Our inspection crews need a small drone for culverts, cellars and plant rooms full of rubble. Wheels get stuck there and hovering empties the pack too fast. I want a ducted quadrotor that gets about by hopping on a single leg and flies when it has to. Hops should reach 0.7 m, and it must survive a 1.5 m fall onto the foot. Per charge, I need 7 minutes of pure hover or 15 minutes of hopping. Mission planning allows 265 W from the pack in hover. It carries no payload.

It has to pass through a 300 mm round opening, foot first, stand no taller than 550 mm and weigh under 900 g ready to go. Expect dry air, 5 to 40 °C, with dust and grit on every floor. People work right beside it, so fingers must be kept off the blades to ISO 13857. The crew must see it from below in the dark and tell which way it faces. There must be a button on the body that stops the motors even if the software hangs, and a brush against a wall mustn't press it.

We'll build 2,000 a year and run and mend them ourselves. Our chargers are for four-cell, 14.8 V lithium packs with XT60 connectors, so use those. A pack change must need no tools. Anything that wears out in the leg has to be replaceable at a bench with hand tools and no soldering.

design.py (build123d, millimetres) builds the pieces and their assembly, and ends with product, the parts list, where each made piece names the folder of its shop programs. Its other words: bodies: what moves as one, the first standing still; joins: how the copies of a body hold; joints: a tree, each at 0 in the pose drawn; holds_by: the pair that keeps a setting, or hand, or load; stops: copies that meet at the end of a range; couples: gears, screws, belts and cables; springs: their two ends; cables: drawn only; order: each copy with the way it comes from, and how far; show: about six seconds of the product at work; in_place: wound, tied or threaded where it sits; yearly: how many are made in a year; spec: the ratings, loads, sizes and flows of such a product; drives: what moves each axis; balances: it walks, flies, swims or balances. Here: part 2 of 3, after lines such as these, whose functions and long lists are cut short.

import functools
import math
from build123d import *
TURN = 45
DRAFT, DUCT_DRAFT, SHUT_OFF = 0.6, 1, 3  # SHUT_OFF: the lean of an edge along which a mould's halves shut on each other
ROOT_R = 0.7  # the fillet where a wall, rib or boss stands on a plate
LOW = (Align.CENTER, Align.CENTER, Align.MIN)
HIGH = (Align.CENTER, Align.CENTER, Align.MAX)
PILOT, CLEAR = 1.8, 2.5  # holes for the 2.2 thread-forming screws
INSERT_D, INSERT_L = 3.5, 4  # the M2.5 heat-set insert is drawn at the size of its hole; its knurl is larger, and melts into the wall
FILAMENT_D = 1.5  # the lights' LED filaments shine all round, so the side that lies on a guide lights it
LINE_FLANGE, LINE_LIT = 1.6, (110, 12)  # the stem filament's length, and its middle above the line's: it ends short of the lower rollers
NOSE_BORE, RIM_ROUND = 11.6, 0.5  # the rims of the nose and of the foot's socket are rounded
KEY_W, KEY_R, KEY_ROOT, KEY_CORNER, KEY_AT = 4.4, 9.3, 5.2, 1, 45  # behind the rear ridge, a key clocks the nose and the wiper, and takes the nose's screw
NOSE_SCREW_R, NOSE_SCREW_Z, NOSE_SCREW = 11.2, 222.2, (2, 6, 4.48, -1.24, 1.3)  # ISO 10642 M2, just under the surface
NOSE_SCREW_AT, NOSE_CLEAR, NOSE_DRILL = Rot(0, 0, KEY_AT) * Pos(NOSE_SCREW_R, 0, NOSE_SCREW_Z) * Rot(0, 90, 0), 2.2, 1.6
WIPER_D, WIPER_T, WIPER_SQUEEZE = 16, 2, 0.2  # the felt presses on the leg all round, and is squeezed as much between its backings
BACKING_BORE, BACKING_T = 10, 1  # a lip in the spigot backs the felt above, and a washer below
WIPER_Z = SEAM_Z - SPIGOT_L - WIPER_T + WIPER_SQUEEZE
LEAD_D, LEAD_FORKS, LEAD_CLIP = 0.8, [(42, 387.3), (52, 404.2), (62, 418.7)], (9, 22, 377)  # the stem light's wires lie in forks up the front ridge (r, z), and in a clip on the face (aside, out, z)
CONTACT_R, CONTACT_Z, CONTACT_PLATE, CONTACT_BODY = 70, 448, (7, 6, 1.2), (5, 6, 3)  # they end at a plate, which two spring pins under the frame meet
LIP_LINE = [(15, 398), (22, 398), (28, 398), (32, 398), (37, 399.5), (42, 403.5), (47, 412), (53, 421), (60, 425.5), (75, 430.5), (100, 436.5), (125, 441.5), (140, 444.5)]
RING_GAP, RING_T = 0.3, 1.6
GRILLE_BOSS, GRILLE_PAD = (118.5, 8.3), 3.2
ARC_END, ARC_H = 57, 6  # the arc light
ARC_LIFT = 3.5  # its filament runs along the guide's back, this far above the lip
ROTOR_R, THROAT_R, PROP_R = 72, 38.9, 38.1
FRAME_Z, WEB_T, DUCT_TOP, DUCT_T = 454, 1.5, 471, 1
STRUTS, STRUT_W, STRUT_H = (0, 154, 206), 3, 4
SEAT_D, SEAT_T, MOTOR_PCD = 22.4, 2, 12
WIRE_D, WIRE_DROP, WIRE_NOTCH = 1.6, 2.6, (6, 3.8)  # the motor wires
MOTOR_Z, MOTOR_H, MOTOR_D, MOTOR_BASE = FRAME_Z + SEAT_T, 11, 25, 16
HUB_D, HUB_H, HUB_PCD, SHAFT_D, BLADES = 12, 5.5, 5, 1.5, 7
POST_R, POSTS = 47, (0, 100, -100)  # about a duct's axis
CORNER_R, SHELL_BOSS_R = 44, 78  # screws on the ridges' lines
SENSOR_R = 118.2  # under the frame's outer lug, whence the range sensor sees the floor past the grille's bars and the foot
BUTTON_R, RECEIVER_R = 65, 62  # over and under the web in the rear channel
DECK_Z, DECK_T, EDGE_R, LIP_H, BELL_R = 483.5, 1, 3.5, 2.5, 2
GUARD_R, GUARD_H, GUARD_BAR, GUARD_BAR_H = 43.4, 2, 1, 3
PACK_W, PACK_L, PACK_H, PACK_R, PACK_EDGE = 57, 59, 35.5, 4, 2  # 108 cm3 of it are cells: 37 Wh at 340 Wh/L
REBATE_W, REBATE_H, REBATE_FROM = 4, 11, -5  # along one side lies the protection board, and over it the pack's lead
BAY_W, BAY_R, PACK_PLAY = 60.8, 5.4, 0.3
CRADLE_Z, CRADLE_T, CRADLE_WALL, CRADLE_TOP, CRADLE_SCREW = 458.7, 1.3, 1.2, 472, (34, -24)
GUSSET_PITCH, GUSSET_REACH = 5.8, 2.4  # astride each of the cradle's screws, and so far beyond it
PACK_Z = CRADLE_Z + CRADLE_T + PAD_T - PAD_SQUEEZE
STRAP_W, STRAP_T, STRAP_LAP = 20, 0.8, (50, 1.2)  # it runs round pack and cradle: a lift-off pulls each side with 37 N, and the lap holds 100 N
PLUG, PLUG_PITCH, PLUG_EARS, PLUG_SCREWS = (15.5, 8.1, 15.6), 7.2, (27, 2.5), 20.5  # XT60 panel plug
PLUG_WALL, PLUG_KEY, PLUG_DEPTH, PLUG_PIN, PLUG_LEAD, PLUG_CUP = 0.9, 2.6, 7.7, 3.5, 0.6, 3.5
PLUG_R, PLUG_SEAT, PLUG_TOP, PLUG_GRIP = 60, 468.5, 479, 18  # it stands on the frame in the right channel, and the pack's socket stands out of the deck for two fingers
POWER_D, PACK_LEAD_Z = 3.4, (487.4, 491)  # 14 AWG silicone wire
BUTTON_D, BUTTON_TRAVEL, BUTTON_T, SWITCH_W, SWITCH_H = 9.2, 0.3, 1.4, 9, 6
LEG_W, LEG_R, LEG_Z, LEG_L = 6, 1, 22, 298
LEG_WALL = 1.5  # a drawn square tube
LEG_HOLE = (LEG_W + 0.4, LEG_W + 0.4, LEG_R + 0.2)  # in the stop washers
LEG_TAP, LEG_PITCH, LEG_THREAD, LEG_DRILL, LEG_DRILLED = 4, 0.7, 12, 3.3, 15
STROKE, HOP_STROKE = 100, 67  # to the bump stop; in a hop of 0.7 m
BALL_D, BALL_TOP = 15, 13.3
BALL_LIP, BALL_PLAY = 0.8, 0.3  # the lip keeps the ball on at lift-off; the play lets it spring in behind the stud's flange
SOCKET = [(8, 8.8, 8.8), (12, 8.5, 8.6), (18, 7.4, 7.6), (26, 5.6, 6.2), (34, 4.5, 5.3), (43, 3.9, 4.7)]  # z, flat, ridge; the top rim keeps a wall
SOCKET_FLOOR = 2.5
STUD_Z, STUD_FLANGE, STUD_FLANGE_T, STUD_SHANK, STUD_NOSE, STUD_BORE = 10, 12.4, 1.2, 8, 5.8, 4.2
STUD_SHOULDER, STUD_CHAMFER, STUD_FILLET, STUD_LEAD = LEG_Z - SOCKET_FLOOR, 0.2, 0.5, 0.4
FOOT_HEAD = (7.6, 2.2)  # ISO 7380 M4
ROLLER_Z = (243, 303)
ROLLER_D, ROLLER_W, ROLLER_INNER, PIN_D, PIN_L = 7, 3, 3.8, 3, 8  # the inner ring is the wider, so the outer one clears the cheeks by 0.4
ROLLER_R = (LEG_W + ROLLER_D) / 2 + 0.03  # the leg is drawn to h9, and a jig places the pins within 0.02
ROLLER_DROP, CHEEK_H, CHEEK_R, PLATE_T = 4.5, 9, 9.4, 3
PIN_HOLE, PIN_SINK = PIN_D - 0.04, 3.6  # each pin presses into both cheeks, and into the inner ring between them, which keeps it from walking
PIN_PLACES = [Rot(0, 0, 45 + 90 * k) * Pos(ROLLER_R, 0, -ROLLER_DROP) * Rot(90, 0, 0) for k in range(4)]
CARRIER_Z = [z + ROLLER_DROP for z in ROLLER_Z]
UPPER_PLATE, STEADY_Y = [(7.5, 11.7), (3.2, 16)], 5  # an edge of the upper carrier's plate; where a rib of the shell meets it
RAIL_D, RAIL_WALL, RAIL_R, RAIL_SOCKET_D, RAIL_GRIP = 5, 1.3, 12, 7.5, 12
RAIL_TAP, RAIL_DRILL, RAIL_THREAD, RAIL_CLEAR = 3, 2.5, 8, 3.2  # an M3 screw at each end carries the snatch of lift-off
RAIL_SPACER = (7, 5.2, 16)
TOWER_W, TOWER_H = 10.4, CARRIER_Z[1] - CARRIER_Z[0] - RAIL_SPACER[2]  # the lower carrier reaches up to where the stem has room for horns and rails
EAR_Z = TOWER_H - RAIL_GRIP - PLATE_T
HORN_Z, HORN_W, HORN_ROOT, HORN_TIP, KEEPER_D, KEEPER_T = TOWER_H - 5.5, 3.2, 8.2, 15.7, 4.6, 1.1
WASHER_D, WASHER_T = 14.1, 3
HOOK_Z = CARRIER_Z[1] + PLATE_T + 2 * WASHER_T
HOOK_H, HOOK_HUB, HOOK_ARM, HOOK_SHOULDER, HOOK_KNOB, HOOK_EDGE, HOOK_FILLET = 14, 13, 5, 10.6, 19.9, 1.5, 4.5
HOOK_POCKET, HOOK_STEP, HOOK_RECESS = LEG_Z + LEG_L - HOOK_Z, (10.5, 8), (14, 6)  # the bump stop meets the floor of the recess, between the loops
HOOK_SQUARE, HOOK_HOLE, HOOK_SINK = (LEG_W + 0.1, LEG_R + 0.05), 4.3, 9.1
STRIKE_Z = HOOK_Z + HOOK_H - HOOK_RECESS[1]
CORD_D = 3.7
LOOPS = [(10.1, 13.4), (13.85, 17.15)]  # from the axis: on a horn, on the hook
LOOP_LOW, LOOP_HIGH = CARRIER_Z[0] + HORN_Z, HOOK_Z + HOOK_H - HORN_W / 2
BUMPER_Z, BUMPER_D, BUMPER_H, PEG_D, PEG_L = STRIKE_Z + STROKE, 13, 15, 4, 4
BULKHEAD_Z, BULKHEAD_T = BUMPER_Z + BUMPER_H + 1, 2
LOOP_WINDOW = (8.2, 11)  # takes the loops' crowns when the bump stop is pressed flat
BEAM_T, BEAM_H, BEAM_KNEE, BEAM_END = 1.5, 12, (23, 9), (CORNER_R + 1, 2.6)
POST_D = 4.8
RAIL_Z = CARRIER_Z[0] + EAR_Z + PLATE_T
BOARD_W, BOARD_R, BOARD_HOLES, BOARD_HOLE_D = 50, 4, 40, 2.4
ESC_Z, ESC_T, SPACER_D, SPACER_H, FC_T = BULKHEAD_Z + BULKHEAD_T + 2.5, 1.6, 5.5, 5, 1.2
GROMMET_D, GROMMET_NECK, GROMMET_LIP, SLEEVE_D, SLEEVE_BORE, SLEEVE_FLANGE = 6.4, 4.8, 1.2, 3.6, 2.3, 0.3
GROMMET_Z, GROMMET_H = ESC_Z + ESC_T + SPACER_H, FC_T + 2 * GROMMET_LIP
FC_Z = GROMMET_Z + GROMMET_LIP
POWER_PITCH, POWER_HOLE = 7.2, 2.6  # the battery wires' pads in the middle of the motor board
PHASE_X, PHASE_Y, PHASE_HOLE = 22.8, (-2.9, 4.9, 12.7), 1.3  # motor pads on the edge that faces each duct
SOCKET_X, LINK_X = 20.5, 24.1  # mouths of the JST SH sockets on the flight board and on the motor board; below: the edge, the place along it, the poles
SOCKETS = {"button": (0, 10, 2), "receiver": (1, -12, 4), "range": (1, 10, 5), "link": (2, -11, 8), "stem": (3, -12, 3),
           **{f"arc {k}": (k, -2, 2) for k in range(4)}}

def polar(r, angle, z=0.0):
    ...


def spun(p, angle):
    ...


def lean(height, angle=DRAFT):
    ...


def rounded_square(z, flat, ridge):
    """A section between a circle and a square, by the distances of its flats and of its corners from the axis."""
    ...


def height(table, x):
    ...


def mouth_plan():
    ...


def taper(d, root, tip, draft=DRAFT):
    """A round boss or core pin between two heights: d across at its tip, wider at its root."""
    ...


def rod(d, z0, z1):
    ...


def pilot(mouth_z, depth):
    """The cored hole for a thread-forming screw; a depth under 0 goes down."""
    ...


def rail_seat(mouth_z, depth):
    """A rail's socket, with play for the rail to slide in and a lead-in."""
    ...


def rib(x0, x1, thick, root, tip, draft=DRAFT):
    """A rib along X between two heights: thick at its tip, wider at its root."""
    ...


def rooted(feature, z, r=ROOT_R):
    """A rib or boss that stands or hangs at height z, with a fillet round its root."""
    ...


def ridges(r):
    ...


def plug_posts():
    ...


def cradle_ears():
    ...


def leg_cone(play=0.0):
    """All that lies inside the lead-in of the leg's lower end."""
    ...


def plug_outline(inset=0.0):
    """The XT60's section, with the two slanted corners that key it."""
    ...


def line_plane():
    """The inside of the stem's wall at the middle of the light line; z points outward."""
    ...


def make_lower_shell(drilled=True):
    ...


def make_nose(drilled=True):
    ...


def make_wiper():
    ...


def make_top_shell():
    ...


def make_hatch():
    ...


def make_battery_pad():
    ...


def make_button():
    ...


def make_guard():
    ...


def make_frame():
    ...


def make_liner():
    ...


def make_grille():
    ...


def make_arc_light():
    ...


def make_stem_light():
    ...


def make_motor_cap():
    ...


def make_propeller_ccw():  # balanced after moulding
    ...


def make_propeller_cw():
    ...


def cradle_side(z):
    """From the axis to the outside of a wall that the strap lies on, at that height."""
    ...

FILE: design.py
def make_cradle():
    floor, side, wall = CRADLE_Z + CRADLE_T, cradle_side(CRADLE_Z), cradle_side(CRADLE_TOP) - CRADLE_SCREW[0]
    with BuildPart() as slope:
        with BuildSketch(Plane.XZ):
            Polygon((GUSSET_REACH + 1, floor), (GUSSET_REACH + 1, CRADLE_TOP), (wall + 2, CRADLE_TOP), align=None)
        extrude(amount=GUSSET_PITCH, both=True)
    with BuildPart() as cradle:
        with BuildSketch(Plane.XY.offset(CRADLE_Z)):
            RectangleRounded(2 * side, 2 * side + PACK_L - PACK_W, PACK_R + PACK_PLAY + CRADLE_WALL)
            with cradle_ears():  # two gussets on each ear carry the pack through landing and lift-off
                with Locations(*[(GUSSET_REACH - 5, y * GUSSET_PITCH / 2) for y in (1, -1)]):
                    Rectangle(10, CRADLE_WALL)
            offset(amount=ROOT_R, kind=Kind.INTERSECTION)  # out and in again: the gussets' roots come out round
            offset(amount=-ROOT_R)
        extrude(amount=CRADLE_TOP - CRADLE_Z, taper=DRAFT)
        with cradle_ears():
            add(slope.part, mode=Mode.SUBTRACT)
        with BuildSketch(Plane.XY.offset(CRADLE_Z)):
            with cradle_ears():
                with Locations((-2, 0)):
                    RectangleRounded(10, GUSSET_PITCH, 0.5)
                Circle(CLEAR / 2, mode=Mode.SUBTRACT)
        extrude(amount=CRADLE_T)
        with GridLocations(2 * side, STRAP_W + 2, 2, 2):  # ribs keep the strap in the middle
            add(rib(-STRAP_T, STRAP_T, 0.9, CRADLE_Z, CRADLE_Z + 6))
        with BuildPart(mode=Mode.SUBTRACT) as bay:
            with BuildSketch(Plane.XY.offset(floor)):
                RectangleRounded(PACK_W + 2 * PACK_PLAY, PACK_L + 2 * PACK_PLAY, PACK_R + PACK_PLAY)
            extrude(amount=CRADLE_TOP - floor, taper=-DRAFT)
            fillet(bay.edges().group_by(Axis.Z)[0], ROOT_R)
        with BuildSketch(Plane.XY.offset(CRADLE_Z)):
            with GridLocations(21, 21, 2, 2):  # lightening
                RectangleRounded(16, 16, 3)
        extrude(amount=CRADLE_T, mode=Mode.SUBTRACT)
    return cradle.part


# ======== Leg guide
def make_bulkhead():
    top, root = BULKHEAD_Z + BULKHEAD_T, BEAM_T / 2 + lean(BEAM_H)
    course = [BEAM_END, BEAM_KNEE, *[(-x, y) for x, y in (BEAM_KNEE, BEAM_END)]]
    with BuildPart() as beam:
        with BuildSketch(Plane.XY.offset(BULKHEAD_Z)):
            Polygon(*[(x, y + root) for x, y in course], *[(x, y - root) for x, y in course[::-1]], align=None)
        extrude(amount=BEAM_H, dir=(0, 0, -1), taper=DRAFT)
    with BuildPart() as bulkhead:
        with BuildSketch(Plane.XY.offset(BULKHEAD_Z)):
            RectangleRounded(BOARD_W - 2, BOARD_W - 2, 5)
            with PolarLocations(0, 2, start_angle=45, angular_range=180):
                SlotCenterToCenter(2 * CORNER_R, 9)
            half = [(x, y + root + ROOT_R + 0.2) for x, y in course]
            Polygon(*half, *[(-x, -y) for x, y in half], align=None, rotation=-45)
            with PolarLocations((LOOPS[0][1] + LOOPS[1][1]) / 2, 2, start_angle=-45):
                RectangleRounded(*LOOP_WINDOW, 2, mode=Mode.SUBTRACT)
        extrude(amount=BULKHEAD_T)
        with BuildSketch(Plane.XY.offset(BULKHEAD_Z)):  # seat and peg of the bump stop
            RectangleRounded(2 * RAIL_R - 1, BUMPER_D + 0.2, 3, rotation=45)
        extrude(amount=BUMPER_Z + BUMPER_H - BULKHEAD_Z)
        add(taper(PEG_D - 0.1, BULKHEAD_Z, BUMPER_Z + BUMPER_H - PEG_L))
        with PolarLocations(0, 2, start_angle=-45):  # two beams run from post to post, one on each side of the hook's path
            add(rooted(beam.part, BULKHEAD_Z))
        with PolarLocations(0, 2, start_angle=45):  # ribs tie the rails to the other two posts
            with Locations((0, 3), (0, -3)):
                add(rooted(rib(RAIL_R, CORNER_R, 1.2, BULKHEAD_Z, BULKHEAD_Z - 7), BULKHEAD_Z))
        with PolarLocations(RAIL_R, 2, start_angle=45):
            add(rooted(taper(RAIL_SOCKET_D, BULKHEAD_Z, BULKHEAD_Z - RAIL_GRIP), BULKHEAD_Z))
            add(rail_seat(BULKHEAD_Z - RAIL_GRIP, RAIL_GRIP), mode=Mode.SUBTRACT)
            add(rod(RAIL_CLEAR, BULKHEAD_Z, top), mode=Mode.SUBTRACT)
        with ridges(CORNER_R):
            add(rooted(taper(POST_D, top, FRAME_Z, 1), top))
            add(pilot(FRAME_Z, -10), mode=Mode.SUBTRACT)
        with GridLocations(BOARD_HOLES, BOARD_HOLES, 2, 2):
            add(rod(4.8, top, ESC_Z))
            add(taper(5.2, BULKHEAD_Z, BULKHEAD_Z - 4.5, 1))
            add(pilot(ESC_Z, -8), mode=Mode.SUBTRACT)
    return bulkhead.part


def carrier(drilled):
    """What both carriers share: a cross-shaped plate, and cheeks under it for four rollers."""
    with BuildSketch() as cross:
        with PolarLocations(0, 2, start_angle=45, angular_range=180):
            RectangleRounded(2 * CHEEK_R, PIN_L + 0.2, 1)
        Rectangle(9.8, 9.8, rotation=45)
    with BuildPart() as part:
        extrude(cross.sketch, amount=PLATE_T)
        extrude(cross.sketch, amount=-CHEEK_H, taper=1)
        with PolarLocations(0, 2, start_angle=45, angular_range=180):
            add(rib(-12, 12, ROLLER_INNER, -CHEEK_H, 0), mode=Mode.SUBTRACT)
        if drilled:
            with Locations(*PIN_PLACES):
                Cylinder(PIN_HOLE / 2, PIN_L + 1, mode=Mode.SUBTRACT)
                with Locations((0, 0, PIN_L / 2 + 0.3)):  # lead-in
                    Cone(PIN_HOLE / 2, PIN_SINK / 2 + 0.2, (PIN_SINK - PIN_HOLE) / 2 + 0.2, align=HIGH, mode=Mode.SUBTRACT)
                    Cylinder(PIN_SINK / 2 + 0.2, 1.5, align=LOW, mode=Mode.SUBTRACT)
    return part.part


def leg_way(top):
    """Room for the leg through a carrier, drafted downward from its top."""
    with BuildPart() as way:
        with BuildSketch(Plane.XY.offset(top)):
            RectangleRounded(LEG_W + 0.7, LEG_W + 0.7, LEG_R + 0.3, rotation=45)
        extrude(amount=-top - CHEEK_H, taper=-DRAFT)
    return way.part


def relief(top):
    """The open room beside the tower, under a horn or an ear."""
    plan = [(HORN_ROOT, 1.7), (HORN_ROOT + 2.5, 4.1), (40, 4.1)]
    foot = [(HORN_ROOT - 0.35, 2.05), (HORN_ROOT + 2.15, 4.45), (40, 4.45)]
    return Solid.make_loft([Wire.make_polygon([(x, y, z) for x, y in half] + [(x, -y, z) for x, y in half[::-1]]) for half, z in ((foot, 0), (plan, top))], ruled=True)


def make_lower_carrier(drilled=True):
    base, way = carrier(drilled), leg_way(TOWER_H)
    with BuildPart() as horn:
        add(rib(4, HORN_TIP + 0.5, HORN_W - 0.15, 0, TOWER_H))
        add(relief(HORN_Z), mode=Mode.SUBTRACT)
        with BuildSketch(Plane.YZ.offset(HORN_ROOT - 0.5)):
            with Locations((0, HORN_Z)):
                Circle(HORN_W / 2 - 0.03)
        extrude(amount=HORN_TIP - HORN_ROOT + 0.7)
        with BuildSketch(Plane.YZ.offset(HORN_TIP)):  # keeps the loops on
            with Locations((0, HORN_Z)):
                Circle(KEEPER_D / 2)
        extrude(amount=KEEPER_T)
    with BuildPart() as ear:
        add(rib(4, RAIL_R - 1, 2.8, 0, TOWER_H))
        add(relief(EAR_Z), mode=Mode.SUBTRACT)
        with Locations((RAIL_R, 0)):
            add(taper(RAIL_SOCKET_D - 0.2, EAR_Z, TOWER_H))
            add(rail_seat(TOWER_H, -RAIL_GRIP), mode=Mode.SUBTRACT)
            add(rod(RAIL_CLEAR, EAR_Z, TOWER_H), mode=Mode.SUBTRACT)
    with BuildPart() as part:
        add(base)
        with BuildSketch():
            RectangleRounded(TOWER_W, TOWER_W, 2, rotation=45)
        extrude(amount=TOWER_H, taper=DRAFT)
        with PolarLocations(0, 2):
            add(horn.part)
        with PolarLocations(0, 2, start_angle=90):
            add(ear.part)
        add(way, mode=Mode.SUBTRACT)
    return part.part


def make_upper_carrier(drilled=True):
    base, way = carrier(drilled), leg_way(PLATE_T)
    half = UPPER_PLATE + [(-x, y) for x, y in UPPER_PLATE[::-1]]
    with BuildPart() as part:
        add(base)
        with BuildSketch():
            Polygon(*half, *[(-x, -y) for x, y in half], align=None)
        extrude(amount=PLATE_T)
        with PolarLocations(RAIL_R, 2, start_angle=90):
            add(taper(RAIL_SOCKET_D - 0.2, PLATE_T, RAIL_GRIP, 1))
            add(rail_seat(0, RAIL_GRIP), mode=Mode.SUBTRACT)
        add(way, mode=Mode.SUBTRACT)
    return part.part


def make_rail():
    length = BULKHEAD_Z - RAIL_Z
    with BuildPart() as rail:
        with BuildSketch():
            Circle(RAIL_D / 2)
            Circle(RAIL_D / 2 - RAIL_WALL, mode=Mode.SUBTRACT)
        extrude(amount=length)
        with Locations((0, 0, 0), (0, 0, length - RAIL_THREAD)):  # M3 at both ends
            add(rod(RAIL_TAP, 0, RAIL_THREAD), mode=Mode.SUBTRACT)
    return rail.part


def make_stop_washer():
    with BuildPart() as washer:
        with BuildSketch():
            Circle(WASHER_D / 2)
            RectangleRounded(*LEG_HOLE, mode=Mode.SUBTRACT)
        extrude(amount=WASHER_T)
    return washer.part


# ======== Leg
def make_leg():
    with BuildPart() as leg:
        with BuildSketch():
            RectangleRounded(LEG_W, LEG_W, LEG_R)
            Rectangle(LEG_W - 2 * LEG_WALL, LEG_W - 2 * LEG_WALL, mode=Mode.SUBTRACT)
        extrude(amount=LEG_L)
        add(leg_cone(), mode=Mode.INTERSECT)
        for d, depth in ((LEG_TAP, LEG_THREAD), (LEG_DRILL, LEG_DRILLED)):  # M4 at both ends
            with Locations((0, 0, 0), (0, 0, LEG_L - depth)):
                add(rod(d, 0, depth), mode=Mode.SUBTRACT)
    return leg.part


def hook_outline(necks=True):
    with BuildSketch() as outline:
        Circle(HOOK_HUB / 2)
        SlotCenterToCenter(2 * (HOOK_SHOULDER if necks else HOOK_KNOB), HOOK_ARM)
        fillet([v for v in outline.vertices() if abs(v.X) < HOOK_HUB / 2 and abs(v.Y) > 1], HOOK_FILLET)
        if necks:
            Rectangle(2 * HOOK_KNOB, HORN_W)
            with GridLocations(2 * HOOK_KNOB, 0, 2, 1):
                Circle(HOOK_ARM / 2)
            fillet([v for v in outline.vertices() if abs(abs(v.Y) - HORN_W / 2) < 1e-3], 1.6)
    return outline.sketch


def make_hook():
    outline = hook_outline()
    with BuildPart() as hook:
        extrude(outline, amount=HOOK_H)
        fillet(hook.edges().group_by(Axis.Z)[-1], HOOK_EDGE)
        with BuildSketch():  # the arms are thinned from below
            with PolarLocations(HOOK_STEP[0] + 10, 2):
                Rectangle(20, HOOK_HUB)
        extrude(amount=HOOK_STEP[1], mode=Mode.SUBTRACT)
        with BuildSketch():
            RectangleRounded(HOOK_SQUARE[0], *HOOK_SQUARE, rotation=45)
        extrude(amount=HOOK_POCKET, mode=Mode.SUBTRACT)
        with BuildSketch(Plane.XY.offset(HOOK_H)):
            Rectangle(HOOK_RECESS[0], 2 * HOOK_HUB)
        extrude(amount=-HOOK_RECESS[1], mode=Mode.SUBTRACT)
        with Locations((0, 0, HOOK_H - HOOK_RECESS[1])):
            CounterSinkHole(HOOK_HOLE / 2, HOOK_SINK / 2, counter_sink_angle=90)  # ISO 10642 M4
    return hook.part


def make_foot_socket():
    floor, mouth_z, top = LEG_Z - SOCKET_FLOOR, SOCKET[0][0], SOCKET[-1][0]
    r, bore = BALL_D / 2, STUD_NOSE / 2 + 0.1
    with BuildPart() as socket:
        loft([Face(rounded_square(*row)) for row in SOCKET])
        fillet(socket.edges().group_by(Axis.Z)[0], RIM_ROUND)
        with BuildSketch(Plane.XZ):
            Polygon((0, mouth_z), (r + 0.4, mouth_z), (r + 0.2, mouth_z + 0.4), (r + 0.1, STUD_Z + 1), (r - 0.2, BALL_TOP + 0.2), (6.2, BALL_TOP + 0.2), (5.5, 17), (STUD_SHANK / 2 + 0.3, floor),
                    (bore + 0.2, floor), (bore, floor + 0.3), (bore, LEG_Z + 1), (0, LEG_Z + 1), align=None)
        revolve(axis=Axis.Z, mode=Mode.SUBTRACT)
        with BuildPart(mode=Mode.SUBTRACT):
            with BuildSketch(Plane.XY.offset(LEG_Z)):
                RectangleRounded(LEG_W + 0.15, LEG_W + 0.15, LEG_R + 0.1)
            extrude(amount=top - LEG_Z, taper=-DRAFT)
            add(Pos(0, 0, LEG_Z) * leg_cone(0.04), mode=Mode.INTERSECT)
    return socket.part


def make_foot_stud():  # a steel screw draws its nose onto the leg's end, metal on metal; its shoulder only keeps the socket on
    flange_top = STUD_Z + STUD_FLANGE_T
    with BuildPart() as stud:
        add(rod(STUD_FLANGE, STUD_Z, flange_top))
        add(rod(STUD_SHANK, flange_top, STUD_SHOULDER))
        add(rod(STUD_NOSE, STUD_SHOULDER, LEG_Z))
        fillet(stud.edges().filter_by(GeomType.CIRCLE).filter_by_position(Axis.Z, flange_top - 0.01, flange_top + 0.01).sort_by(SortBy.RADIUS)[0], STUD_FILLET)
        chamfer(stud.edges().group_by(Axis.Z)[-1], STUD_CHAMFER)
        chamfer(stud.edges().group_by(Axis.Z)[0], STUD_LEAD)  # leads the ball's lip on
        add(rod(STUD_BORE, STUD_Z, LEG_Z), mode=Mode.SUBTRACT)
    return stud.part


def make_ball_foot():  # wetted, its lip snaps over the stud's flange; pulled off with pliers, it bares the screw's hexagon socket
    r, groove, catch = BALL_D / 2, STUD_FLANGE / 2, STUD_Z + STUD_FLANGE_T + BALL_PLAY
    lip, head, floor = groove - BALL_LIP, FOOT_HEAD[0] / 2 + 0.2, STUD_Z - FOOT_HEAD[1] - 0.2
    with BuildPart() as ball:
        with BuildSketch(Plane.XZ):
            with BuildLine():
                RadiusArc((0, 0), (r, r), -r)
                Polyline((r, r), (r - 0.05, STUD_Z), (r - 0.3, BALL_TOP), (groove + 0.1, BALL_TOP), (lip, catch + 0.4), (lip, catch), (groove, catch),
                         (groove, STUD_Z), (head, STUD_Z), (head - 0.2, floor + 1.2), (head - 1.5, floor), (0, floor), (0, 0))
            make_face()
        revolve(axis=Axis.Z)
    return ball.part


# ======== Boards
def board_blank(hole):
    with BuildSketch() as blank:
        RectangleRounded(BOARD_W, BOARD_W, BOARD_R)
        with GridLocations(BOARD_HOLES, BOARD_HOLES, 2, 2):
            Circle(hole / 2, mode=Mode.SUBTRACT)
    return blank.sketch


def make_motor_board():
    blank = board_blank(BOARD_HOLE_D)
    with BuildPart() as board:
        extrude(blank, amount=ESC_T)
        with GridLocations(POWER_PITCH, 0, 2, 1):
            Hole(POWER_HOLE / 2)
        with PolarLocations(PHASE_X, 4):
            with Locations(*[(0, y) for y in PHASE_Y]):
                Hole(PHASE_HOLE / 2)
    return board.part


def make_flight_board():
    blank = board_blank(GROMMET_NECK)
    with BuildPart() as board:
        extrude(blank, amount=FC_T)
    return board.part


# ======== Bought parts
def make_motor_stator():
    with BuildPart() as stator:
        Cylinder(MOTOR_BASE / 2, 3, align=LOW)
        Cylinder(3, 7.7, align=LOW)
        with Locations((0, 0, 3.7)):
            with PolarLocations(6.3, 12):
                Box(7.4, 1.4, 4, align=LOW)
        Hole(SHAFT_D / 2 + 0.02)
        with PolarLocations(MOTOR_PCD / 2, 4, start_angle=45):
            Cylinder(1, 3, align=LOW, mode=Mode.SUBTRACT)
    return stator.part


def make_motor_rotor():
    with BuildPart() as rotor:
        add(rod(MOTOR_D, 3.3, MOTOR_H))
        chamfer(rotor.edges().group_by(Axis.Z)[-1], 1.5)
        add(rod(20.6, 3.3, 8), mode=Mode.SUBTRACT)
        with PolarLocations(8.4, 6, start_angle=30):  # cooling windows
            add(rod(3.4, 8, MOTOR_H), mode=Mode.SUBTRACT)
        with PolarLocations(HUB_PCD / 2, 2):
            add(rod(2, 8, MOTOR_H), mode=Mode.SUBTRACT)
        add(rod(SHAFT_D, -0.8, MOTOR_H + 4))
        add(rod(3.5, -0.5, -0.1))
    return rotor.part


def make_bearing_inner():
    with BuildPart() as ring:
        Cylinder(2.15, ROLLER_INNER, align=LOW)
        Hole(PIN_D / 2)
    return ring.part


def make_bearing_outer():
    with BuildPart() as ring:
        Cylinder(ROLLER_D / 2, ROLLER_W, align=LOW)
        chamfer(ring.edges().filter_by(GeomType.CIRCLE), 0.15)
        Hole(2.2)
    return ring.part


def make_pin():
    with BuildPart() as pin:
        Cylinder(PIN_D / 2, PIN_L, align=LOW)
        chamfer(pin.edges().filter_by(GeomType.CIRCLE), 0.3)
    return pin.part


def make_loop():
    span, r = math.hypot(LOOP_HIGH - LOOP_LOW, LOOPS[0][1] - LOOPS[0][0]), (HORN_W + CORD_D) / 2
    with BuildPart() as loop:
        with BuildLine(Plane.YZ) as path:
            Line((r, 0), (r, span))
            ThreePointArc((r, span), (0, span + r), (-r, span))
            Line((-r, span), (-r, 0))
            ThreePointArc((-r, 0), (0, -r), (r, 0))
        with BuildSketch():
            with Locations((0, r)):
                Circle(CORD_D / 2)
        sweep(path=path.line)
    return loop.part


def make_bump_stop():
    r = BUMPER_D / 2
    with BuildPart() as stop:
        with BuildSketch(Plane.XZ):
            Polygon((PEG_D / 2, 0), (r - 1.5, 0), (r, 3), (r, 5), (r - 1, 6.5), (r, 8), (r, BUMPER_H), (PEG_D / 2, BUMPER_H), align=None)
        revolve(axis=Axis.Z)
    return stop.part


def make_battery():
    with BuildPart() as pack:
        with BuildSketch():
            RectangleRounded(PACK_W, PACK_L, PACK_R)
        extrude(amount=PACK_H)
        fillet(pack.edges().filter_by(Plane.XY), PACK_EDGE)
        with Locations((REBATE_FROM, -PACK_L / 2, PACK_H)):
            Box(PACK_W, REBATE_W, REBATE_H, align=(Align.MIN, Align.MIN, Align.MAX), mode=Mode.SUBTRACT)
    return pack.part


def make_strap():
    top, lap, lap_t = PACK_Z + PACK_H, *STRAP_LAP
    with BuildSketch(Plane.XZ) as held:
        half = [(cradle_side(CRADLE_Z), CRADLE_Z), (cradle_side(CRADLE_TOP), CRADLE_TOP), (PACK_W / 2, top)]
        Polygon(*half, *[(-x, z) for x, z in half[::-1]], align=None)
        fillet(held.vertices().group_by(Axis.Y)[-1], PACK_EDGE)
    with BuildPart() as strap:
        extrude(offset(held.sketch, STRAP_T, mode=Mode.PRIVATE), amount=STRAP_W / 2, both=True)
        extrude(held.sketch, amount=STRAP_W / 2, both=True, mode=Mode.SUBTRACT)
        with Locations((0, 0, top + STRAP_T)):
            Box(lap, STRAP_W, lap_t, align=LOW)
    return strap.part


def make_battery_socket():
    outline, nose = plug_outline(), plug_outline(PLUG_WALL + 0.1)
    with BuildPart() as socket:  # XT60
        extrude(nose, amount=0.2 - PLUG_DEPTH)
        chamfer(socket.edges().group_by(Axis.Z)[0], PLUG_LEAD)
        with GridLocations(PLUG_PITCH, 0, 2, 1):
            add(rod(PLUG_PIN, -PLUG_DEPTH, -0.5), mode=Mode.SUBTRACT)
        extrude(outline, amount=PLUG_GRIP)
        chamfer(socket.edges().group_by(Axis.Z)[-1], 0.8)
        with Locations((0, 0, PLUG_GRIP - 3), (0, 0, PLUG_GRIP - 6)):  # finger grooves
            with GridLocations(0, PLUG[1] + 0.8, 1, 2):
                Cylinder(1, PLUG[0], rotation=(0, 90, 0), mode=Mode.SUBTRACT)
    return socket.part

def make_battery_plug():
    outline, hollow, funnel = plug_outline(), plug_outline(PLUG_WALL), plug_outline(PLUG_WALL - PLUG_LEAD)
    with BuildPart() as plug:
        with BuildSketch(Plane.XY.offset(PLUG_SEAT - PLUG_TOP)):
            SlotOverall(PLUG_EARS[0], PLUG[1] - 1)
            with GridLocations(PLUG_SCREWS, 0, 2, 1):
                Circle(CLEAR / 2, mode=Mode.SUBTRACT)
        extrude(amount=PLUG_EARS[1])
        extrude(outline, amount=-PLUG[2])
        extrude(hollow, amount=-PLUG_DEPTH, mode=Mode.SUBTRACT)
        extrude(funnel, amount=-PLUG_LEAD, taper=45, mode=Mode.SUBTRACT)
        with GridLocations(PLUG_PITCH, 0, 2, 1):
            add(rod(PLUG_PIN + 0.7, -PLUG[2] - PLUG_CUP, -PLUG[2]))
            add(rod(PLUG_PIN, -PLUG_DEPTH, -1.8))
            add(taper(PLUG_PIN - 1.2, -1.8, -1.2, 45))
    return plug.part


def make_grommet():  # its lips are squeezed by 0.1
    with BuildPart() as grommet:
        add(rod(GROMMET_NECK, 0, GROMMET_H))
        add(rod(GROMMET_D, -0.1, GROMMET_LIP))
        add(rod(GROMMET_D, GROMMET_H - GROMMET_LIP, GROMMET_H + 0.1))
        Hole(SLEEVE_D / 2)
    return grommet.part


def make_sleeve():
    with BuildPart() as sleeve:
        add(rod(SLEEVE_D, 0, GROMMET_H))
        chamfer(sleeve.edges().group_by(Axis.Z)[0], 0.1)
        add(rod(SPACER_D, GROMMET_H, GROMMET_H + SLEEVE_FLANGE))
        Hole(SLEEVE_BORE / 2)
    return sleeve.part


def make_tube(d, bore, length, align=LOW):
    with BuildPart() as tube:
        Cylinder(d / 2, length, align=align)
        Hole(bore / 2)
    return tube.part


def make_stem_filament():
    with BuildPart() as filament:
        Cylinder(FILAMENT_D / 2, LINE_LIT[0], rotation=(0, 90, 0))
    return filament.part


def make_arc_filament():
    plan, lift = mouth_plan(), ARC_LIFT + FILAMENT_D / 2
    aside = FILAMENT_D / 2 + lean(lift, 2 * DRAFT) - RING_GAP - 0.12
    points = [plan.position_at(k / 144) + plan.tangent_at(k / 144).cross(Vector(0, 0, aside)) for k in range(144)]
    path = Edge.make_spline([p + Vector(0, 0, height(LIP_LINE, p.X) + lift) for p in points if p.X < ARC_END - 2])
    with BuildPart() as filament:
        for k in range(41):
            way = path.tangent_at(k / 40)
            with BuildSketch(Plane(path.position_at(k / 40), x_dir=way.cross(Vector(0, 0, 1)), z_dir=way)):
                RegularPolygon(FILAMENT_D / 2, 8, major_radius=False, rotation=22.5)
        loft()
    return filament.part


def make_connector():  # its two pins are drawn as pressed in
    with BuildPart() as connector:
        Box(*CONTACT_BODY, align=HIGH)
        with GridLocations(0, 2.54, 1, 2):
            add(rod(1, CONTACT_Z + CONTACT_PLATE[2] - FRAME_Z, 0))
    return connector.part


def make_contact_plate():
    with BuildPart() as plate:
        Box(*CONTACT_PLATE, align=LOW)
        Box(3, 2.5, 2, align=HIGH)
    return plate.part


def make_receiver():
    with BuildPart() as receiver:
        Box(12, 10, 1, align=HIGH)
        with Locations((-1.5, 0)):
            Box(7, 8, 2.5, align=HIGH)
        with Locations((4.3, 0)):
            Box(2.5, 2.5, 5, align=HIGH)
    return receiver.part


def make_range_sensor():
    with BuildPart() as sensor:
        Box(8.4, 10, 1, align=HIGH)
        Box(2.5, 4.9, 2.6, align=HIGH)
    return sensor.part


def make_switch_body():
    with BuildPart() as body:
        Box(SWITCH_W, SWITCH_W, 1, align=LOW)
        Box(6, 6, SWITCH_H - 1.5, align=LOW)
        add(rod(3.6, SWITCH_H - 3 - BUTTON_TRAVEL, SWITCH_H), mode=Mode.SUBTRACT)
    return body.part


def make_switch_plunger():
    with BuildPart() as plunger:
        add(rod(3.5, SWITCH_H - 3, SWITCH_H))
    return plunger.part


def make_screw(d, length, head_d, head_h, drive):
    """drive: the size of a hexagon socket, or None for a pan head with a cross recess; a head_h under 0 is countersunk."""
    with BuildPart() as screw:
        add(rod(d, -length, 0))
        chamfer(screw.edges().group_by(Axis.Z)[0], d / 8)
        if head_h < 0:
            Cone(d / 2, head_d / 2, -head_h, align=HIGH)
        else:
            add(rod(head_d, 0, head_h))
            fillet(screw.edges().group_by(Axis.Z)[-1], 0.2 if head_h >= d else 0.7 * head_h)
        with BuildSketch(Plane.XY.offset(max(head_h, 0))):
            if drive:
                RegularPolygon(drive / 2, 6, major_radius=False)
            else:
                Rectangle(d, 0.5)
                Rectangle(0.5, d)
        extrude(amount=-0.55 * abs(head_h), mode=Mode.SUBTRACT)
    return screw.part


# ======== Places
BODY = Rot(0, 0, TURN)
FLIP = Rot(180, 0, 0)
DUCTS = [Rot(0, 0, TURN + 90 * k) for k in range(4)]  # rear right, rear left, front left, front right
ROTORS = [duct * Pos(ROTOR_R, 0) for duct in DUCTS]
ROLLERS = [duct * Pos(ROLLER_R, 0, z) * Rot(90, 0, 0) for z in ROLLER_Z for duct in DUCTS]
LOOP_ENDS = [(Vector(side * low, 0, LOOP_LOW), Vector(side * high, 0, LOOP_HIGH)) for side in (1, -1) for low, high in LOOPS]
RAIL_ENDS = [Pos(0, 0, CARRIER_Z[0] + EAR_Z) * FLIP, Pos(0, 0, BULKHEAD_Z + BULKHEAD_T)]
PROP_Z = MOTOR_Z + MOTOR_H
STACK = [duct * Pos(BOARD_HOLES / 2, BOARD_HOLES / 2) for duct in DUCTS]
PLUG_AT, BUTTON_AT = Pos(PLUG_R, 0, PLUG_TOP) * Rot(0, 0, 180), Pos(0, BUTTON_R) * Rot(0, 0, 90)

if __name__ == "__main__":
    liner, grille, arc_light, guard, cap = make_liner(), make_grille(), make_arc_light(), make_guard(), make_motor_cap()
    stator, rotor, ccw, cw = make_motor_stator(), make_motor_rotor(), make_propeller_ccw(), make_propeller_cw()
    inner, outer, pin, loop, rail, washer = make_bearing_inner(), make_bearing_outer(), make_pin(), make_loop(), make_rail(), make_stop_washer()
    arc_filament, spacer, rail_spacer, insert = make_arc_filament(), make_tube(SPACER_D, 2.4, SPACER_H), make_tube(*RAIL_SPACER), make_tube(INSERT_D, 2.5, INSERT_L, HIGH)
    grommet, sleeve = make_grommet(), make_sleeve()
    upper_spacer = make_tube(*RAIL_SPACER[:2], BULKHEAD_Z - CARRIER_Z[1] - 2 * RAIL_GRIP)  # keeps the upper carrier from sliding up
    stub, short, long = (make_screw(2.2, length, 4.2, 1.8, None) for length in (6.5, 9.5, 16))
    motor_screw, prop_screw = make_screw(2, 5, 3.8, 2, 1.5), make_screw(2, 8, 3.8, 2, 1.5)
    shell_screw, rail_screw = make_screw(2.5, 6, 4.7, 1.4, 1.5), make_screw(RAIL_TAP, 8, 5.7, 1.65, 2)
    assembly = Compound(children=[
        BODY * make_frame(),  # Frame-1
        BODY * make_lower_shell(),  # Lower shell-1
        BODY * make_top_shell(),  # Top shell-1
        BODY * make_nose(),  # Nose-1
        BODY * NOSE_SCREW_AT * make_screw(*NOSE_SCREW),  # Nose screw-1
        BODY * Pos(0, 0, WIPER_Z) * make_wiper(),  # Wiper-1
        Pos(0, 0, WIPER_Z) * make_tube(WIPER_D, BACKING_BORE, BACKING_T, HIGH),  # Wiper washer-1
        BODY * line_plane().location * make_stem_light(),  # Stem light guide-1
        BODY * line_plane().location * Pos(LINE_LIT[1], 0, -LINE_FLANGE) * make_stem_filament(),  # Stem LED strip-1
        *[duct * liner for duct in DUCTS],  # Duct liner
        *[duct * grille for duct in DUCTS],  # Grille
        *[duct * arc_light for duct in DUCTS],  # Arc light guide
        *[duct * arc_filament for duct in DUCTS[2:]],  # Arc LED strip
        *[duct * arc_filament for duct in DUCTS[:2]],  # Rear LED strip
        *[at * Pos(0, 0, DECK_Z) * guard for at in ROTORS],  # Top guard
        *[at * Pos(0, 0, FRAME_Z) * cap for at in ROTORS],  # Motor cap
        *[at * Pos(0, 0, MOTOR_Z) * stator for at in ROTORS],  # Motor stator
        *[at * Pos(0, 0, MOTOR_Z) * rotor for at in ROTORS],  # Motor rotor
        *[at * Pos(0, 0, PROP_Z) * cw for at in ROTORS[0::2]],  # Propeller CW
        *[at * Pos(0, 0, PROP_Z) * ccw for at in ROTORS[1::2]],  # Propeller CCW
        *[at * Pos(polar(MOTOR_PCD / 2, 45 + 90 * k, FRAME_Z)) * FLIP * motor_screw for at in ROTORS for k in range(4)],  # Motor screw
        *[at * Pos(side * HUB_PCD / 2, 0, PROP_Z + HUB_H) * prop_screw for at in ROTORS for side in (1, -1)],  # Propeller screw
        *[at * Pos(polar(POST_R, a, DECK_Z + GUARD_H)) * short for at in ROTORS for a in POSTS],  # Guard screw
        *[duct * Pos(GRILLE_BOSS[0], side * GRILLE_BOSS[1], FRAME_Z + GRILLE_PAD) * short for duct in DUCTS for side in (1, -1)],  # Grille screw
        *[Pos(polar(SHELL_BOSS_R, 90 * k, FRAME_Z)) * insert for k in range(4)],  # Shell insert
        *[Pos(polar(SHELL_BOSS_R, 90 * k, FRAME_Z + WEB_T)) * shell_screw for k in range(4)],  # Shell screw
        BODY * make_bulkhead(),  # Bulkhead-1
        *[Pos(polar(CORNER_R, 90 * k, FRAME_Z + WEB_T)) * short for k in range(4)],  # Bulkhead screw
        Pos(0, 0, BUMPER_Z) * make_bump_stop(),  # Bump stop-1
        *[Pos(0, side * RAIL_R, RAIL_Z) * rail for side in (1, -1)],  # Rail
        *[Pos(0, side * RAIL_R, CARRIER_Z[0] + TOWER_H) * rail_spacer for side in (1, -1)],  # Rail spacer
        *[Pos(0, side * RAIL_R, CARRIER_Z[1] + RAIL_GRIP) * upper_spacer for side in (1, -1)],  # Upper rail spacer
        *[Pos(0, side * RAIL_R) * end * rail_screw for end in RAIL_ENDS for side in (1, -1)],  # Rail screw
        Pos(0, 0, CARRIER_Z[0]) * make_lower_carrier(),  # Lower carrier-1
        Pos(0, 0, CARRIER_Z[1]) * make_upper_carrier(),  # Upper carrier-1
        *[at * Pos(0, 0, -ROLLER_INNER / 2) * inner for at in ROLLERS],  # Roller inner ring
        *[at * Pos(0, 0, -ROLLER_W / 2) * outer for at in ROLLERS],  # Roller outer ring
        *[at * Pos(0, 0, -PIN_L / 2) * pin for at in ROLLERS],  # Roller pin
        *[BODY * Pos(0, 0, HOOK_Z - k * WASHER_T) * washer for k in (1, 2)],  # Stop washer
        BODY * Pos(0, 0, LEG_Z) * make_leg(),  # Leg-1
        Pos(0, 0, HOOK_Z) * make_hook(),  # Top hook-1
        Pos(0, 0, STRIKE_Z - 0.05) * make_screw(LEG_TAP, 14, 8.96, -2.48, 2.5),  # Hook screw-1
        BODY * make_foot_socket(),  # Foot socket-1
        Location() * make_foot_stud(),  # Foot stud-1
        Pos(0, 0, STUD_Z) * FLIP * make_screw(LEG_TAP, 20, *FOOT_HEAD, 2.5),  # Foot screw-1
        Location() * make_ball_foot(),  # Ball foot-1
        *[Plane(low, x_dir=Vector(0, 1, 0).cross(high - low), z_dir=high - low).location * loop for low, high in LOOP_ENDS],  # Spring loop
        BODY * Pos(0, 0, ESC_Z) * make_motor_board(),  # Motor board-1
        PLUG_AT * make_battery_plug(),  # Battery plug-1
        *[BODY * at * Pos(0, 0, PLUG_SEAT + PLUG_EARS[1]) * short for at in plug_posts().locations],  # Plug screw
        BODY * Pos(0, 0, FC_Z) * make_flight_board(),  # Flight board-1
        *[at * Pos(0, 0, ESC_Z + ESC_T) * spacer for at in STACK],  # Board spacer
        *[at * Pos(0, 0, GROMMET_Z) * grommet for at in STACK],  # Board grommet
        *[at * Pos(0, 0, GROMMET_Z) * sleeve for at in STACK],  # Grommet sleeve
        *[at * Pos(0, 0, GROMMET_Z + GROMMET_H + SLEEVE_FLANGE) * long for at in STACK],  # Board screw
        BODY * make_cradle(),  # Cradle-1
        *[BODY * at * Pos(0, 0, CRADLE_Z + CRADLE_T) * stub for at in cradle_ears().locations],  # Cradle screw
        BODY * Pos(0, 0, CRADLE_Z + CRADLE_T) * make_battery_pad(),  # Battery pad-1
        BODY * Pos(0, 0, PACK_Z) * make_battery(),  # Battery-1
        BODY * make_strap(),  # Battery strap-1
        PLUG_AT * make_battery_socket(),  # Battery socket-1
        Location() * make_hatch(),  # Hatch-1
        BUTTON_AT * make_button(),  # Power button-1
        BUTTON_AT * Pos(0, 0, FRAME_Z + WEB_T) * make_switch_body(),  # Switch body-1
        BUTTON_AT * Pos(0, 0, FRAME_Z + WEB_T) * make_switch_plunger(),  # Switch plunger-1
        Pos(0, RECEIVER_R, FRAME_Z) * Rot(0, 0, 90) * make_receiver(),  # Receiver-1
        Pos(0, -CONTACT_R, FRAME_Z) * Rot(0, 0, -90) * make_connector(),  # Stem connector-1
        Pos(0, -CONTACT_R, CONTACT_Z) * Rot(0, 0, -90) * make_contact_plate(),  # Stem contact plate-1
        DUCTS[1] * Pos(SENSOR_R, 0, FRAME_Z) * make_range_sensor(),  # Range sensor-1
    ])


# ======== Wiring
def wires(points, edge, colours, d, pitch, across=(0, 1, 0)):
    """Wires side by side through these points, which are given for the first duct and turned to that edge."""
    points, out = [spun(p, TURN + 90 * edge) for p in points], []
    ways = [((b - p).normalized() if b != p else Vector()) + ((p - a).normalized() if a != p else Vector()) for a, p, b in zip(points[:1] + points, points, points[1:] + points[-1:])]
    across, sides = spun(across, TURN + 90 * edge), []
    for way in ways:
        across = (across - way.normalized() * across.dot(way.normalized())).normalized()
        sides.append(across)
    for k, colour in enumerate(colours):
        shift = (k - (len(colours) - 1) / 2) * pitch
        out.append({"d": d, "finish": f"{colour} rubber", "through": [["body", p + side * shift, way.normalized()] for p, way, side in zip(points, ways, sides)]})
    return out


def about_rotor(r, angle, z):
    return polar(r, angle, z) + Vector(ROTOR_R, 0)


def motor_wire(edge, lane):
    """From the stator, under a strut and through the liner's notch to its pad."""
    aside, pad, top, low = (WIRE_D + 0.1) * (1 - lane), PHASE_Y[lane], ESC_Z + ESC_T, FRAME_Z - WIRE_DROP
    way = [(MOTOR_BASE / 2, 180, MOTOR_Z + 1.5, 180), (13, 180, MOTOR_Z + 0.9, 180), (20, 173, low + 0.9, 150), (27.5, 159, low, 135),
           (34, STRUTS[1], low, 148), (41, STRUTS[1], low, STRUTS[1])]  # radius, angle, height, heading
    points = [about_rotor(r, angle, z) + spun((0, aside, 0), heading) for r, angle, z, heading in way]
    points += [(29.6 - 0.3 * lane, 14.6 + 2 * lane, low - 0.2 - 1.2 * lane), *([(27 - 0.3 * lane, pad + 7 - lane, low - 0.8 - 1.7 * lane)] if lane < 2 else []), (PHASE_X, pad, top + 0.8)]
    return wires(points, edge, ["black"], WIRE_D, 0)


def lead(name, *points, empty=0):
    """From a socket of the flight board, straight out to the board's edge, and on through these points. empty: poles without a wire."""
    edge, y, poles = SOCKETS[name]
    z = FC_Z + FC_T + 1.5
    return wires([(SOCKET_X, y, z), (BOARD_W / 2 + 0.6, y, z), *points], edge, COLOURS[:poles - empty], 0.6, 1 if name == "link" else 0.65)


def channel(r, aside, z):
    return spun((r, aside, z), -45)


def battery_wire(side, colour):
    """From a cup of the plug, down through the web, past a post and a spacer, and between the boards to its pad."""
    cup, pad, top = PLUG_R - side * PLUG_PITCH / 2, side * POWER_PITCH / 2, ESC_Z + ESC_T
    drop = [(55.3, 1.4, 455), (51, 4.3, 449.7)] if side > 0 else [(62, 1.4, 454.3), (55, 4, 449)]
    way = [(cup, 0, PLUG_TOP - PLUG[2] - PLUG_CUP), *drop, (CORNER_R, 4.8, 448), (35, 4.8, 449), (27, 4.8, 450.1), (12, 3.8, 450.1)]
    return wires([*(channel(r, side * aside, z) for r, aside, z in way), (pad, 0, top + POWER_D / 2)], 0, [colour], POWER_D, 0)


def pack_wire(z, colour):
    """Along the pack's rebate and out of the hatch to the socket; with the hatch off, all of it swings up."""
    y = REBATE_W / 2 - PACK_L / 2
    return wires([(REBATE_FROM, y, z), (14, y, z), (22, y, z), channel(44.5, 0, z), channel(PLUG_R - PLUG[0] / 2, 0, z)], 0, [colour], POWER_D, 0)


COLOURS = ["red", "black", "yellow", "white", "green", "blue", "orange", "grey"]
TO_CHANNEL = [(27.7, -13.2, 452.8), (30, -19, 450.5), channel(CORNER_R, 5.8, 450.5)]
ARC_Y, RANGE_Y, LINK_Y = (SOCKETS[name][1] for name in ("arc 0", "range", "link"))
CONNECTOR_Z, LINK_Z = FRAME_Z - 2.2, ESC_Z + ESC_T + 1.5
UNDER_CRADLE = [(28.2, RANGE_Y + 0.8, 456.6), (31, RANGE_Y + 4, 457.3), (33.4, RANGE_Y + 7.5, 459.5)]
# The stem light's lead has no slack and no plug: it is laid and bonded in the open shell, and the spring pins meet its plate as the shell is screwed on.
RIDGE_WAY = [(CONTACT_R, CONTACT_Z - 2), (CONTACT_R - 0.6, 435), (66.5, 425.3), *LEAD_FORKS[::-1]]
STEM_END = line_plane().from_local_coords((LINE_LIT[1] + LINE_LIT[0] / 2 - 0.5, 0, -LINE_FLANGE - FILAMENT_D / 2))
ROUND_DUCT = [(42.4, angle, DUCT_TOP - 0.7) for angle in range(140, 40, -15)]

# Rails   VBAT  14.8 V from the 62 A pack by its own lead, the 60 A XT60 plug and two 14 AWG wires, 18 A in hover, 49 A at most: the four bridges, behind a TVS; 1 A on to the flight board by a fuse and the link
#         VSW   14.8 V behind the flight board's power switch, 0.2 A: enables its converter, and goes back by the link to the gate drivers; off, no motor can turn
#         5 V   converter on the flight board, 1 A: receiver, 3.3 V regulator, and behind a 0.5 A fuse five LED filaments (60 mA each, one low-side switch);
#               the stem light's ballast is on the board, so a short in its lead draws 0.15 A
#         3.3 V one regulator on each board, 0.2 A: processors, current amplifiers, inertial sensor, 200 g accelerometer, barometer, range sensor
# Motors  1 to 4: a six-transistor bridge each on the motor board, held to 12 A by its own shunt; three 22 AWG wires soldered into plated holes; back voltage serves as the encoder
# Stop    the power button, held 0.3 s, cuts VSW through a push-button controller, whatever the processors do; from afar the radio disarms, and a bridge stops when its signal does
# Inputs  power button (2 poles), receiver (serial, 4 poles), range sensor (I2C and a ready line, 5 poles), each on its own socket
cables = [
    *pack_wire(PACK_LEAD_Z[0], "red"), *pack_wire(PACK_LEAD_Z[1], "black"), *battery_wire(1, "red"), *battery_wire(-1, "black"),
    *[wire for edge in range(4) for lane in range(3) for wire in motor_wire(edge, lane)],
    *[wire for k in range(4) for wire in lead(f"arc {k}", (28.2, ARC_Y, 452), (28.2, ARC_Y, 444), (25.5, ARC_Y, 422), (25.2, ARC_Y, 408), (26.3, ARC_Y, LIP_LINE[0][1] + ARC_LIFT + FILAMENT_D))],
    *lead("stem", *TO_CHANNEL, channel(50, 4.6, 451), channel(60, 1, CONNECTOR_Z), channel(CONTACT_R - CONTACT_BODY[0] / 2, 0, CONNECTOR_Z), empty=1),
    *wires([*(channel(r, 0, z) for r, z in RIDGE_WAY), channel(36, -0.3, 379.5), (18, -22.5, LEAD_CLIP[2]), (LEAD_CLIP[0], -LEAD_CLIP[1], LEAD_CLIP[2]), (3, -20.1, 376), spun(STEM_END, 90)],
           3, COLOURS[:2], LEAD_D, LEAD_D, channel(0, 1, 0)),
    *lead("link", (28.3, LINK_Y, 451.7), (LINK_X + 1.5, LINK_Y, LINK_Z), (LINK_X, LINK_Y, LINK_Z)),
    *lead("button", *UNDER_CRADLE, *(spun(p, 45) for p in ((43.5, -8, 466.5), (ROTOR_R / math.sqrt(2), -5, DUCT_TOP - 2), (55.5, -2, 464), (57.5, -0.5, 458.5), (BUTTON_R - SWITCH_W / 2, 0, FRAME_Z + WEB_T + 1.3)))),
    *lead("receiver", *TO_CHANNEL, channel(50, 4.6, 451.3), channel(RECEIVER_R - 5.5, 3, FRAME_Z - 1.3)),
    *lead("range", *UNDER_CRADLE, about_rotor(42.4, 149, 466.5), *(about_rotor(*p) for p in ROUND_DUCT),
          about_rotor(43.6, 32, 467), about_rotor(43.8, 25, 457), about_rotor(43.8, 20, 452.6), (114.4, 8.3, 452.6), (SENSOR_R - 3.2, 4, FRAME_Z - 1.3)),
]


# ======== The product
def made(name, material, finish, **more):
    return {name: {"folder": name.lower().replace(" ", "_"), "material": material, "finish": finish, **more}}


def copies(name, numbers):
    return [f"{name}-{k}" for k in numbers]


def put(names, way, travel):
    return {"put": names, "from": list(way), "travel": travel}


def tapped(places, z0, z1):
    return [{"male": False, "d": 2, "pitch": 0.4, "from": [p.X, p.Y, z0], "to": [p.X, p.Y, z1]} for p in places]


def bore_thread(d, pitch, length, depth):
    """The same thread in both ends of a bar."""
    return [{"male": False, "d": d, "pitch": pitch, "from": [0, 0, z0], "to": [0, 0, z1]} for z0, z1 in ((0, depth), (length, length - depth))]


def roller_steps(first):
    rings = [put([f"Roller inner ring-{k}", f"Roller outer ring-{k}"], DOWN, 12) for k in range(first, first + 4)]
    return rings + [put([f"Roller pin-{k}"], ROLLERS[k - 1].z_axis.direction, 16) for k in range(first, first + 4)]


UP, DOWN, FOUR, EIGHT = (0, 0, 1), (0, 0, -1), range(1, 5), range(1, 9)
SILVER, BLACK, GLOW = "#b4b4bc paint", "#151517 plastic", "#dcdcff plastic"
MOTOR = "brushless outrunner motor 2004, 2550 KV, 14.8 V, 8 A rated, 12 A peak, with two ball bearings"
SWITCH = "tactile switch 6 x 6 on a carrier, 50 mA, with a 5 N return dome"
ROLLER = "shielded ball bearing 3 x 7 x 3, with its inner ring extended to 3.8"
PROPELLERS = ["Propeller CW-1", "Propeller CCW-1", "Propeller CW-2", "Propeller CCW-2"]
ARC_STRIPS = ["Rear LED strip-1", "Rear LED strip-2", "Arc LED strip-1", "Arc LED strip-2"]  # red at the rear, white at the front
INWARD = -spun(line_plane().z_dir, TURN)
SPIN = lambda angle: {f"rotor {k}": angle * (-1) ** k for k in FOUR}

product = {
    "name": "Hopping and flying ducted quadrotor",
    "yearly": 2000,
    "pieces": {
        **made("Lower shell", "ABS", SILVER, threads=[{"male": False, "d": NOSE_SCREW[0], "pitch": 0.4, "from": polar(KEY_R, KEY_AT, NOSE_SCREW_Z), "to": polar(KEY_ROOT, KEY_AT, NOSE_SCREW_Z)}]),
        **made("Top shell", "ABS", SILVER), **made("Nose", "ABS", SILVER, inside=BLACK), **made("Hatch", "PC-ABS", SILVER),
        **made("Frame", "PA6-GF30", BLACK), **made("Duct liner", "ABS", BLACK), **made("Grille", "ABS", BLACK), **made("Top guard", "PA6-GF30", BLACK),
        **made("Motor cap", "PA6", BLACK), **made("Arc light guide", "PC", GLOW), **made("Stem light guide", "PC", GLOW),
        **made("Propeller CW", "PA6-GF30", BLACK), **made("Propeller CCW", "PA6-GF30", BLACK), **made("Cradle", "PC-ABS V0", BLACK), **made("Power button", "ABS", BLACK),
        **made("Bulkhead", "PA6-GF30", BLACK), **made("Lower carrier", "PA6-GF30", BLACK), **made("Upper carrier", "PA6-GF30", BLACK),
        **made("Rail", "aluminium 7075-T6", "aluminium", threads=bore_thread(RAIL_TAP, 0.5, BULKHEAD_Z - RAIL_Z, RAIL_THREAD)),
        **made("Top hook", "aluminium 7075-T6", "anodised aluminium"),
        **made("Leg", "aluminium 7075-T6", "#9a9ba6 anodised aluminium", threads=bore_thread(LEG_TAP, LEG_PITCH, LEG_L, LEG_THREAD)),
        **made("Foot stud", "aluminium 7075-T6", "anodised aluminium"),
        **made("Foot socket", "PA6", SILVER), **made("Ball foot", "rubber NR", "#2b2c36 rubber"), **made("Stop washer", "rubber NR", "black rubber"),
        **made("Wiper", "felt", "black felt"), **made("Battery pad", "foam", "black foam"),
        **made("Motor board", "FR4", "black"), **made("Flight board", "FR4", "black"),
        "Motor stator": {"bought": MOTOR, "finish": "copper", "grams": 9.5, "threads": tapped([polar(MOTOR_PCD / 2, 45 + 90 * k) for k in range(4)], 0, 3)},
        "Motor rotor": {"bought": MOTOR, "finish": "dark grey paint", "grams": 6.5, "threads": tapped([polar(HUB_PCD / 2, a) for a in (0, 180)], MOTOR_H, MOTOR_H - 3)},
        "Battery": {"bought": "lithium polymer battery pack 4S 14.8 V 2500 mAh 62 A, 59 x 57 x 35.5, with protection, balancer, thermistor and lead", "finish": "#28406e plastic", "grams": 240},
        "Battery socket": {"bought": "XT60 socket with a side-exit cap, keyed, 60 A", "finish": "yellow plastic", "grams": 4},
        "Battery plug": {"bought": "XT60 panel plug with two ears, keyed, 60 A", "finish": "yellow plastic", "grams": 4},
        "Battery strap": {"bought": "hook-and-loop battery strap 20 x 250, polyester webbing", "material": "fabric", "finish": "black fabric", "grams": 3},
        "Receiver": {"bought": "radio receiver module 2.4 GHz 5 V, with ceramic antenna", "finish": "green plastic", "grams": 0.7},
        "Range sensor": {"bought": "time-of-flight range sensor module 3.3 V", "finish": "black plastic", "grams": 0.4},
        "Arc LED strip": {"bought": "flexible LED filament 130 x 1.5, shining all round, 5 V 0.3 W, with resistor, lead and plug", "finish": "white plastic", "grams": 0.4},
        "Rear LED strip": {"bought": "flexible red LED filament 130 x 1.5, shining all round, 5 V 0.3 W, with resistor, lead and plug", "finish": "red plastic", "grams": 0.4},
        "Stem LED strip": {"bought": "flexible LED filament 110 x 1.5, shining all round, 3 V 0.2 W, with lead", "finish": "white plastic", "grams": 0.4},
        "Stem connector": {"bought": "spring-pin connector, 2 poles at 2.54, 1 A, pressed in 0.7 of its 1.4 mm", "finish": "black plastic", "grams": 0.2},
        "Stem contact plate": {"bought": "gold contact plate for a spring-pin connector, 2 poles at 2.54, 1 A", "finish": "black plastic", "grams": 0.1},
        "Switch body": {"bought": SWITCH, "finish": "black plastic", "grams": 0.4}, "Switch plunger": {"bought": SWITCH, "finish": "black plastic", "grams": 0.05},
        "Spring loop": {"bought": "natural rubber spring loop 26 x 4, 6.5 N as fitted, 0.47 N/mm", "material": "rubber NR", "finish": "#d9a441 rubber", "grams": 1.1},
        "Bump stop": {"bought": "microcellular polyurethane bump stop 13 x 15, 300 N and 1.1 J at 10 mm", "material": "foam", "finish": "#e3c98a foam", "grams": 0.9},
        "Roller inner ring": {"bought": ROLLER, "material": "bearing steel 100Cr6", "finish": "steel", "grams": 0.15},
        "Roller outer ring": {"bought": ROLLER, "material": "bearing steel 100Cr6", "finish": "steel", "grams": 0.35}, "Roller pin": {"bought": "ISO2338 3x8"},
        "Rail spacer": {"bought": "aluminium spacer 5.2 x 7 x 16", "material": "aluminium 6061-T6", "finish": "aluminium", "grams": 0.75},
        "Upper rail spacer": {"bought": "polycarbonate spacer 5.2 x 7 x 109", "material": "PC", "finish": "black plastic", "grams": 2.3},
        "Board spacer": {"bought": "nylon spacer 2.4 x 5.5 x 5", "material": "PA6", "finish": "white plastic", "grams": 0.1},
        "Board grommet": {"bought": "silicone gel damping grommet 3.6 x 6.4 x 3.8 for a 1.2 board, 2 N/mm", "material": "silicone", "finish": "blue rubber", "grams": 0.07},
        "Grommet sleeve": {"bought": "flanged brass sleeve 2.3 x 3.6 x 3.6", "material": "brass C360", "finish": "brass", "grams": 0.23},
        "Wiper washer": {"bought": "nylon washer 10 x 16 x 1", "material": "PA6", "finish": "black plastic", "grams": 0.14}, "Nose screw": {"bought": "ISO10642 M2x6"},
        "Shell insert": {"bought": "INSERT M2.5x4"}, "Shell screw": {"bought": "ISO7380 M2.5x6"},
        # The motor, propeller, rail, hook and foot screws go in with removable threadlocker; only the two upper rail screws get a high-strength one, so that the lower two give first.
        "Motor screw": {"bought": "ISO4762 M2x5"}, "Propeller screw": {"bought": "ISO4762 M2x8"},
        "Rail screw": {"bought": "ISO7380 M3x8"}, "Hook screw": {"bought": "ISO10642 M4x14"}, "Foot screw": {"bought": "ISO7380 M4x20"},
        "Grille screw": {"bought": "TAPPING 2.2x9.5"}, "Guard screw": {"bought": "TAPPING 2.2x9.5"}, "Bulkhead screw": {"bought": "TAPPING 2.2x9.5"},
        "Board screw": {"bought": "TAPPING 2.2x16"}, "Cradle screw": {"bought": "TAPPING 2.2x6.5"}, "Plug screw": {"bought": "TAPPING 2.2x9.5"},
    },
    "bodies": {
        "body": ["Frame-1"],
        "leg": ["Leg-1", "Top hook-1", "Hook screw-1", "Foot socket-1", "Foot stud-1", "Foot screw-1", "Ball foot-1"],
        **{f"rotor {k}": [f"Motor rotor-{k}", PROPELLERS[k - 1], *copies("Propeller screw", (2 * k - 1, 2 * k))] for k in FOUR},
        **{f"roller {k}": [f"Roller outer ring-{k}"] for k in EIGHT},
        "button": ["Power button-1", "Switch plunger-1"],
    },
    "joins": [
        ["Stem contact plate-1", "Lower shell-1", "glue"], ["Stem light guide-1", "Lower shell-1", "glue"], ["Stem LED strip-1", "Stem light guide-1", "glue"],
        *[[a, b, "glue"] for k in FOUR for a, b in ((f"Arc light guide-{k}", f"Grille-{k}"), (ARC_STRIPS[k - 1], f"Arc light guide-{k}"))],
        *[[cap, "Frame-1", "snap"] for cap in copies("Motor cap", FOUR)],
        *[[f"Roller pin-{k}", holder, "press"] for k in EIGHT for holder in ("Lower carrier-1" if k < 5 else "Upper carrier-1", f"Roller inner ring-{k}")],
        ["Stop washer-2", "Upper carrier-1", "glue"], ["Stop washer-1", "Stop washer-2", "glue"], ["Bump stop-1", "Bulkhead-1", "glue"], ["Ball foot-1", "Foot stud-1", "snap"],
        ["Battery pad-1", "Cradle-1", "glue"], ["Battery strap-1", "Cradle-1", "tie"], ["Battery strap-1", "Battery-1", "tie"],
        ["Battery socket-1", "Battery plug-1", "press"], ["Hatch-1", "Top shell-1", "snap"], ["Power button-1", "Top shell-1", "snap"],
        *[[insert, "Lower shell-1", "press"] for insert in copies("Shell insert", FOUR)],  # knurled and melted in
        *[[part, "Frame-1", "glue"] for part in ("Receiver-1", "Range sensor-1", "Stem connector-1", "Switch body-1")], ["Power button-1", "Switch plunger-1", "rests"],
    ],
    "joints": [
        {"name": "leg", "type": "slide", "on": "body", "moves": "leg", "at": [0, 0, ROLLER_Z[0]], "axis": UP, "range": [0, STROKE]},
        *[{"name": f"rotor {k}", "type": "hinge", "on": "body", "moves": f"rotor {k}", "at": ROTORS[k - 1].position + (0, 0, PROP_Z), "axis": UP} for k in FOUR],
        *[{"name": f"roller {k}", "type": "hinge", "on": "body", "moves": f"roller {k}", "at": ROLLERS[k - 1].position, "axis": ROLLERS[k - 1].z_axis.direction} for k in EIGHT],
        {"name": "button", "type": "slide", "on": "body", "moves": "button", "at": [0, BUTTON_R, DECK_Z], "axis": DOWN, "range": [0, BUTTON_TRAVEL], "holds_by": ["Switch plunger-1", "Switch body-1"]},
    ],
    "stops": [
        {"joint": "leg", "at": 0, "between": ["Top hook-1", "Stop washer-1"]}, {"joint": "leg", "at": STROKE, "between": ["Top hook-1", "Bump stop-1"]},
        {"joint": "button", "at": BUTTON_TRAVEL, "between": ["Switch plunger-1", "Switch body-1"]},
    ],
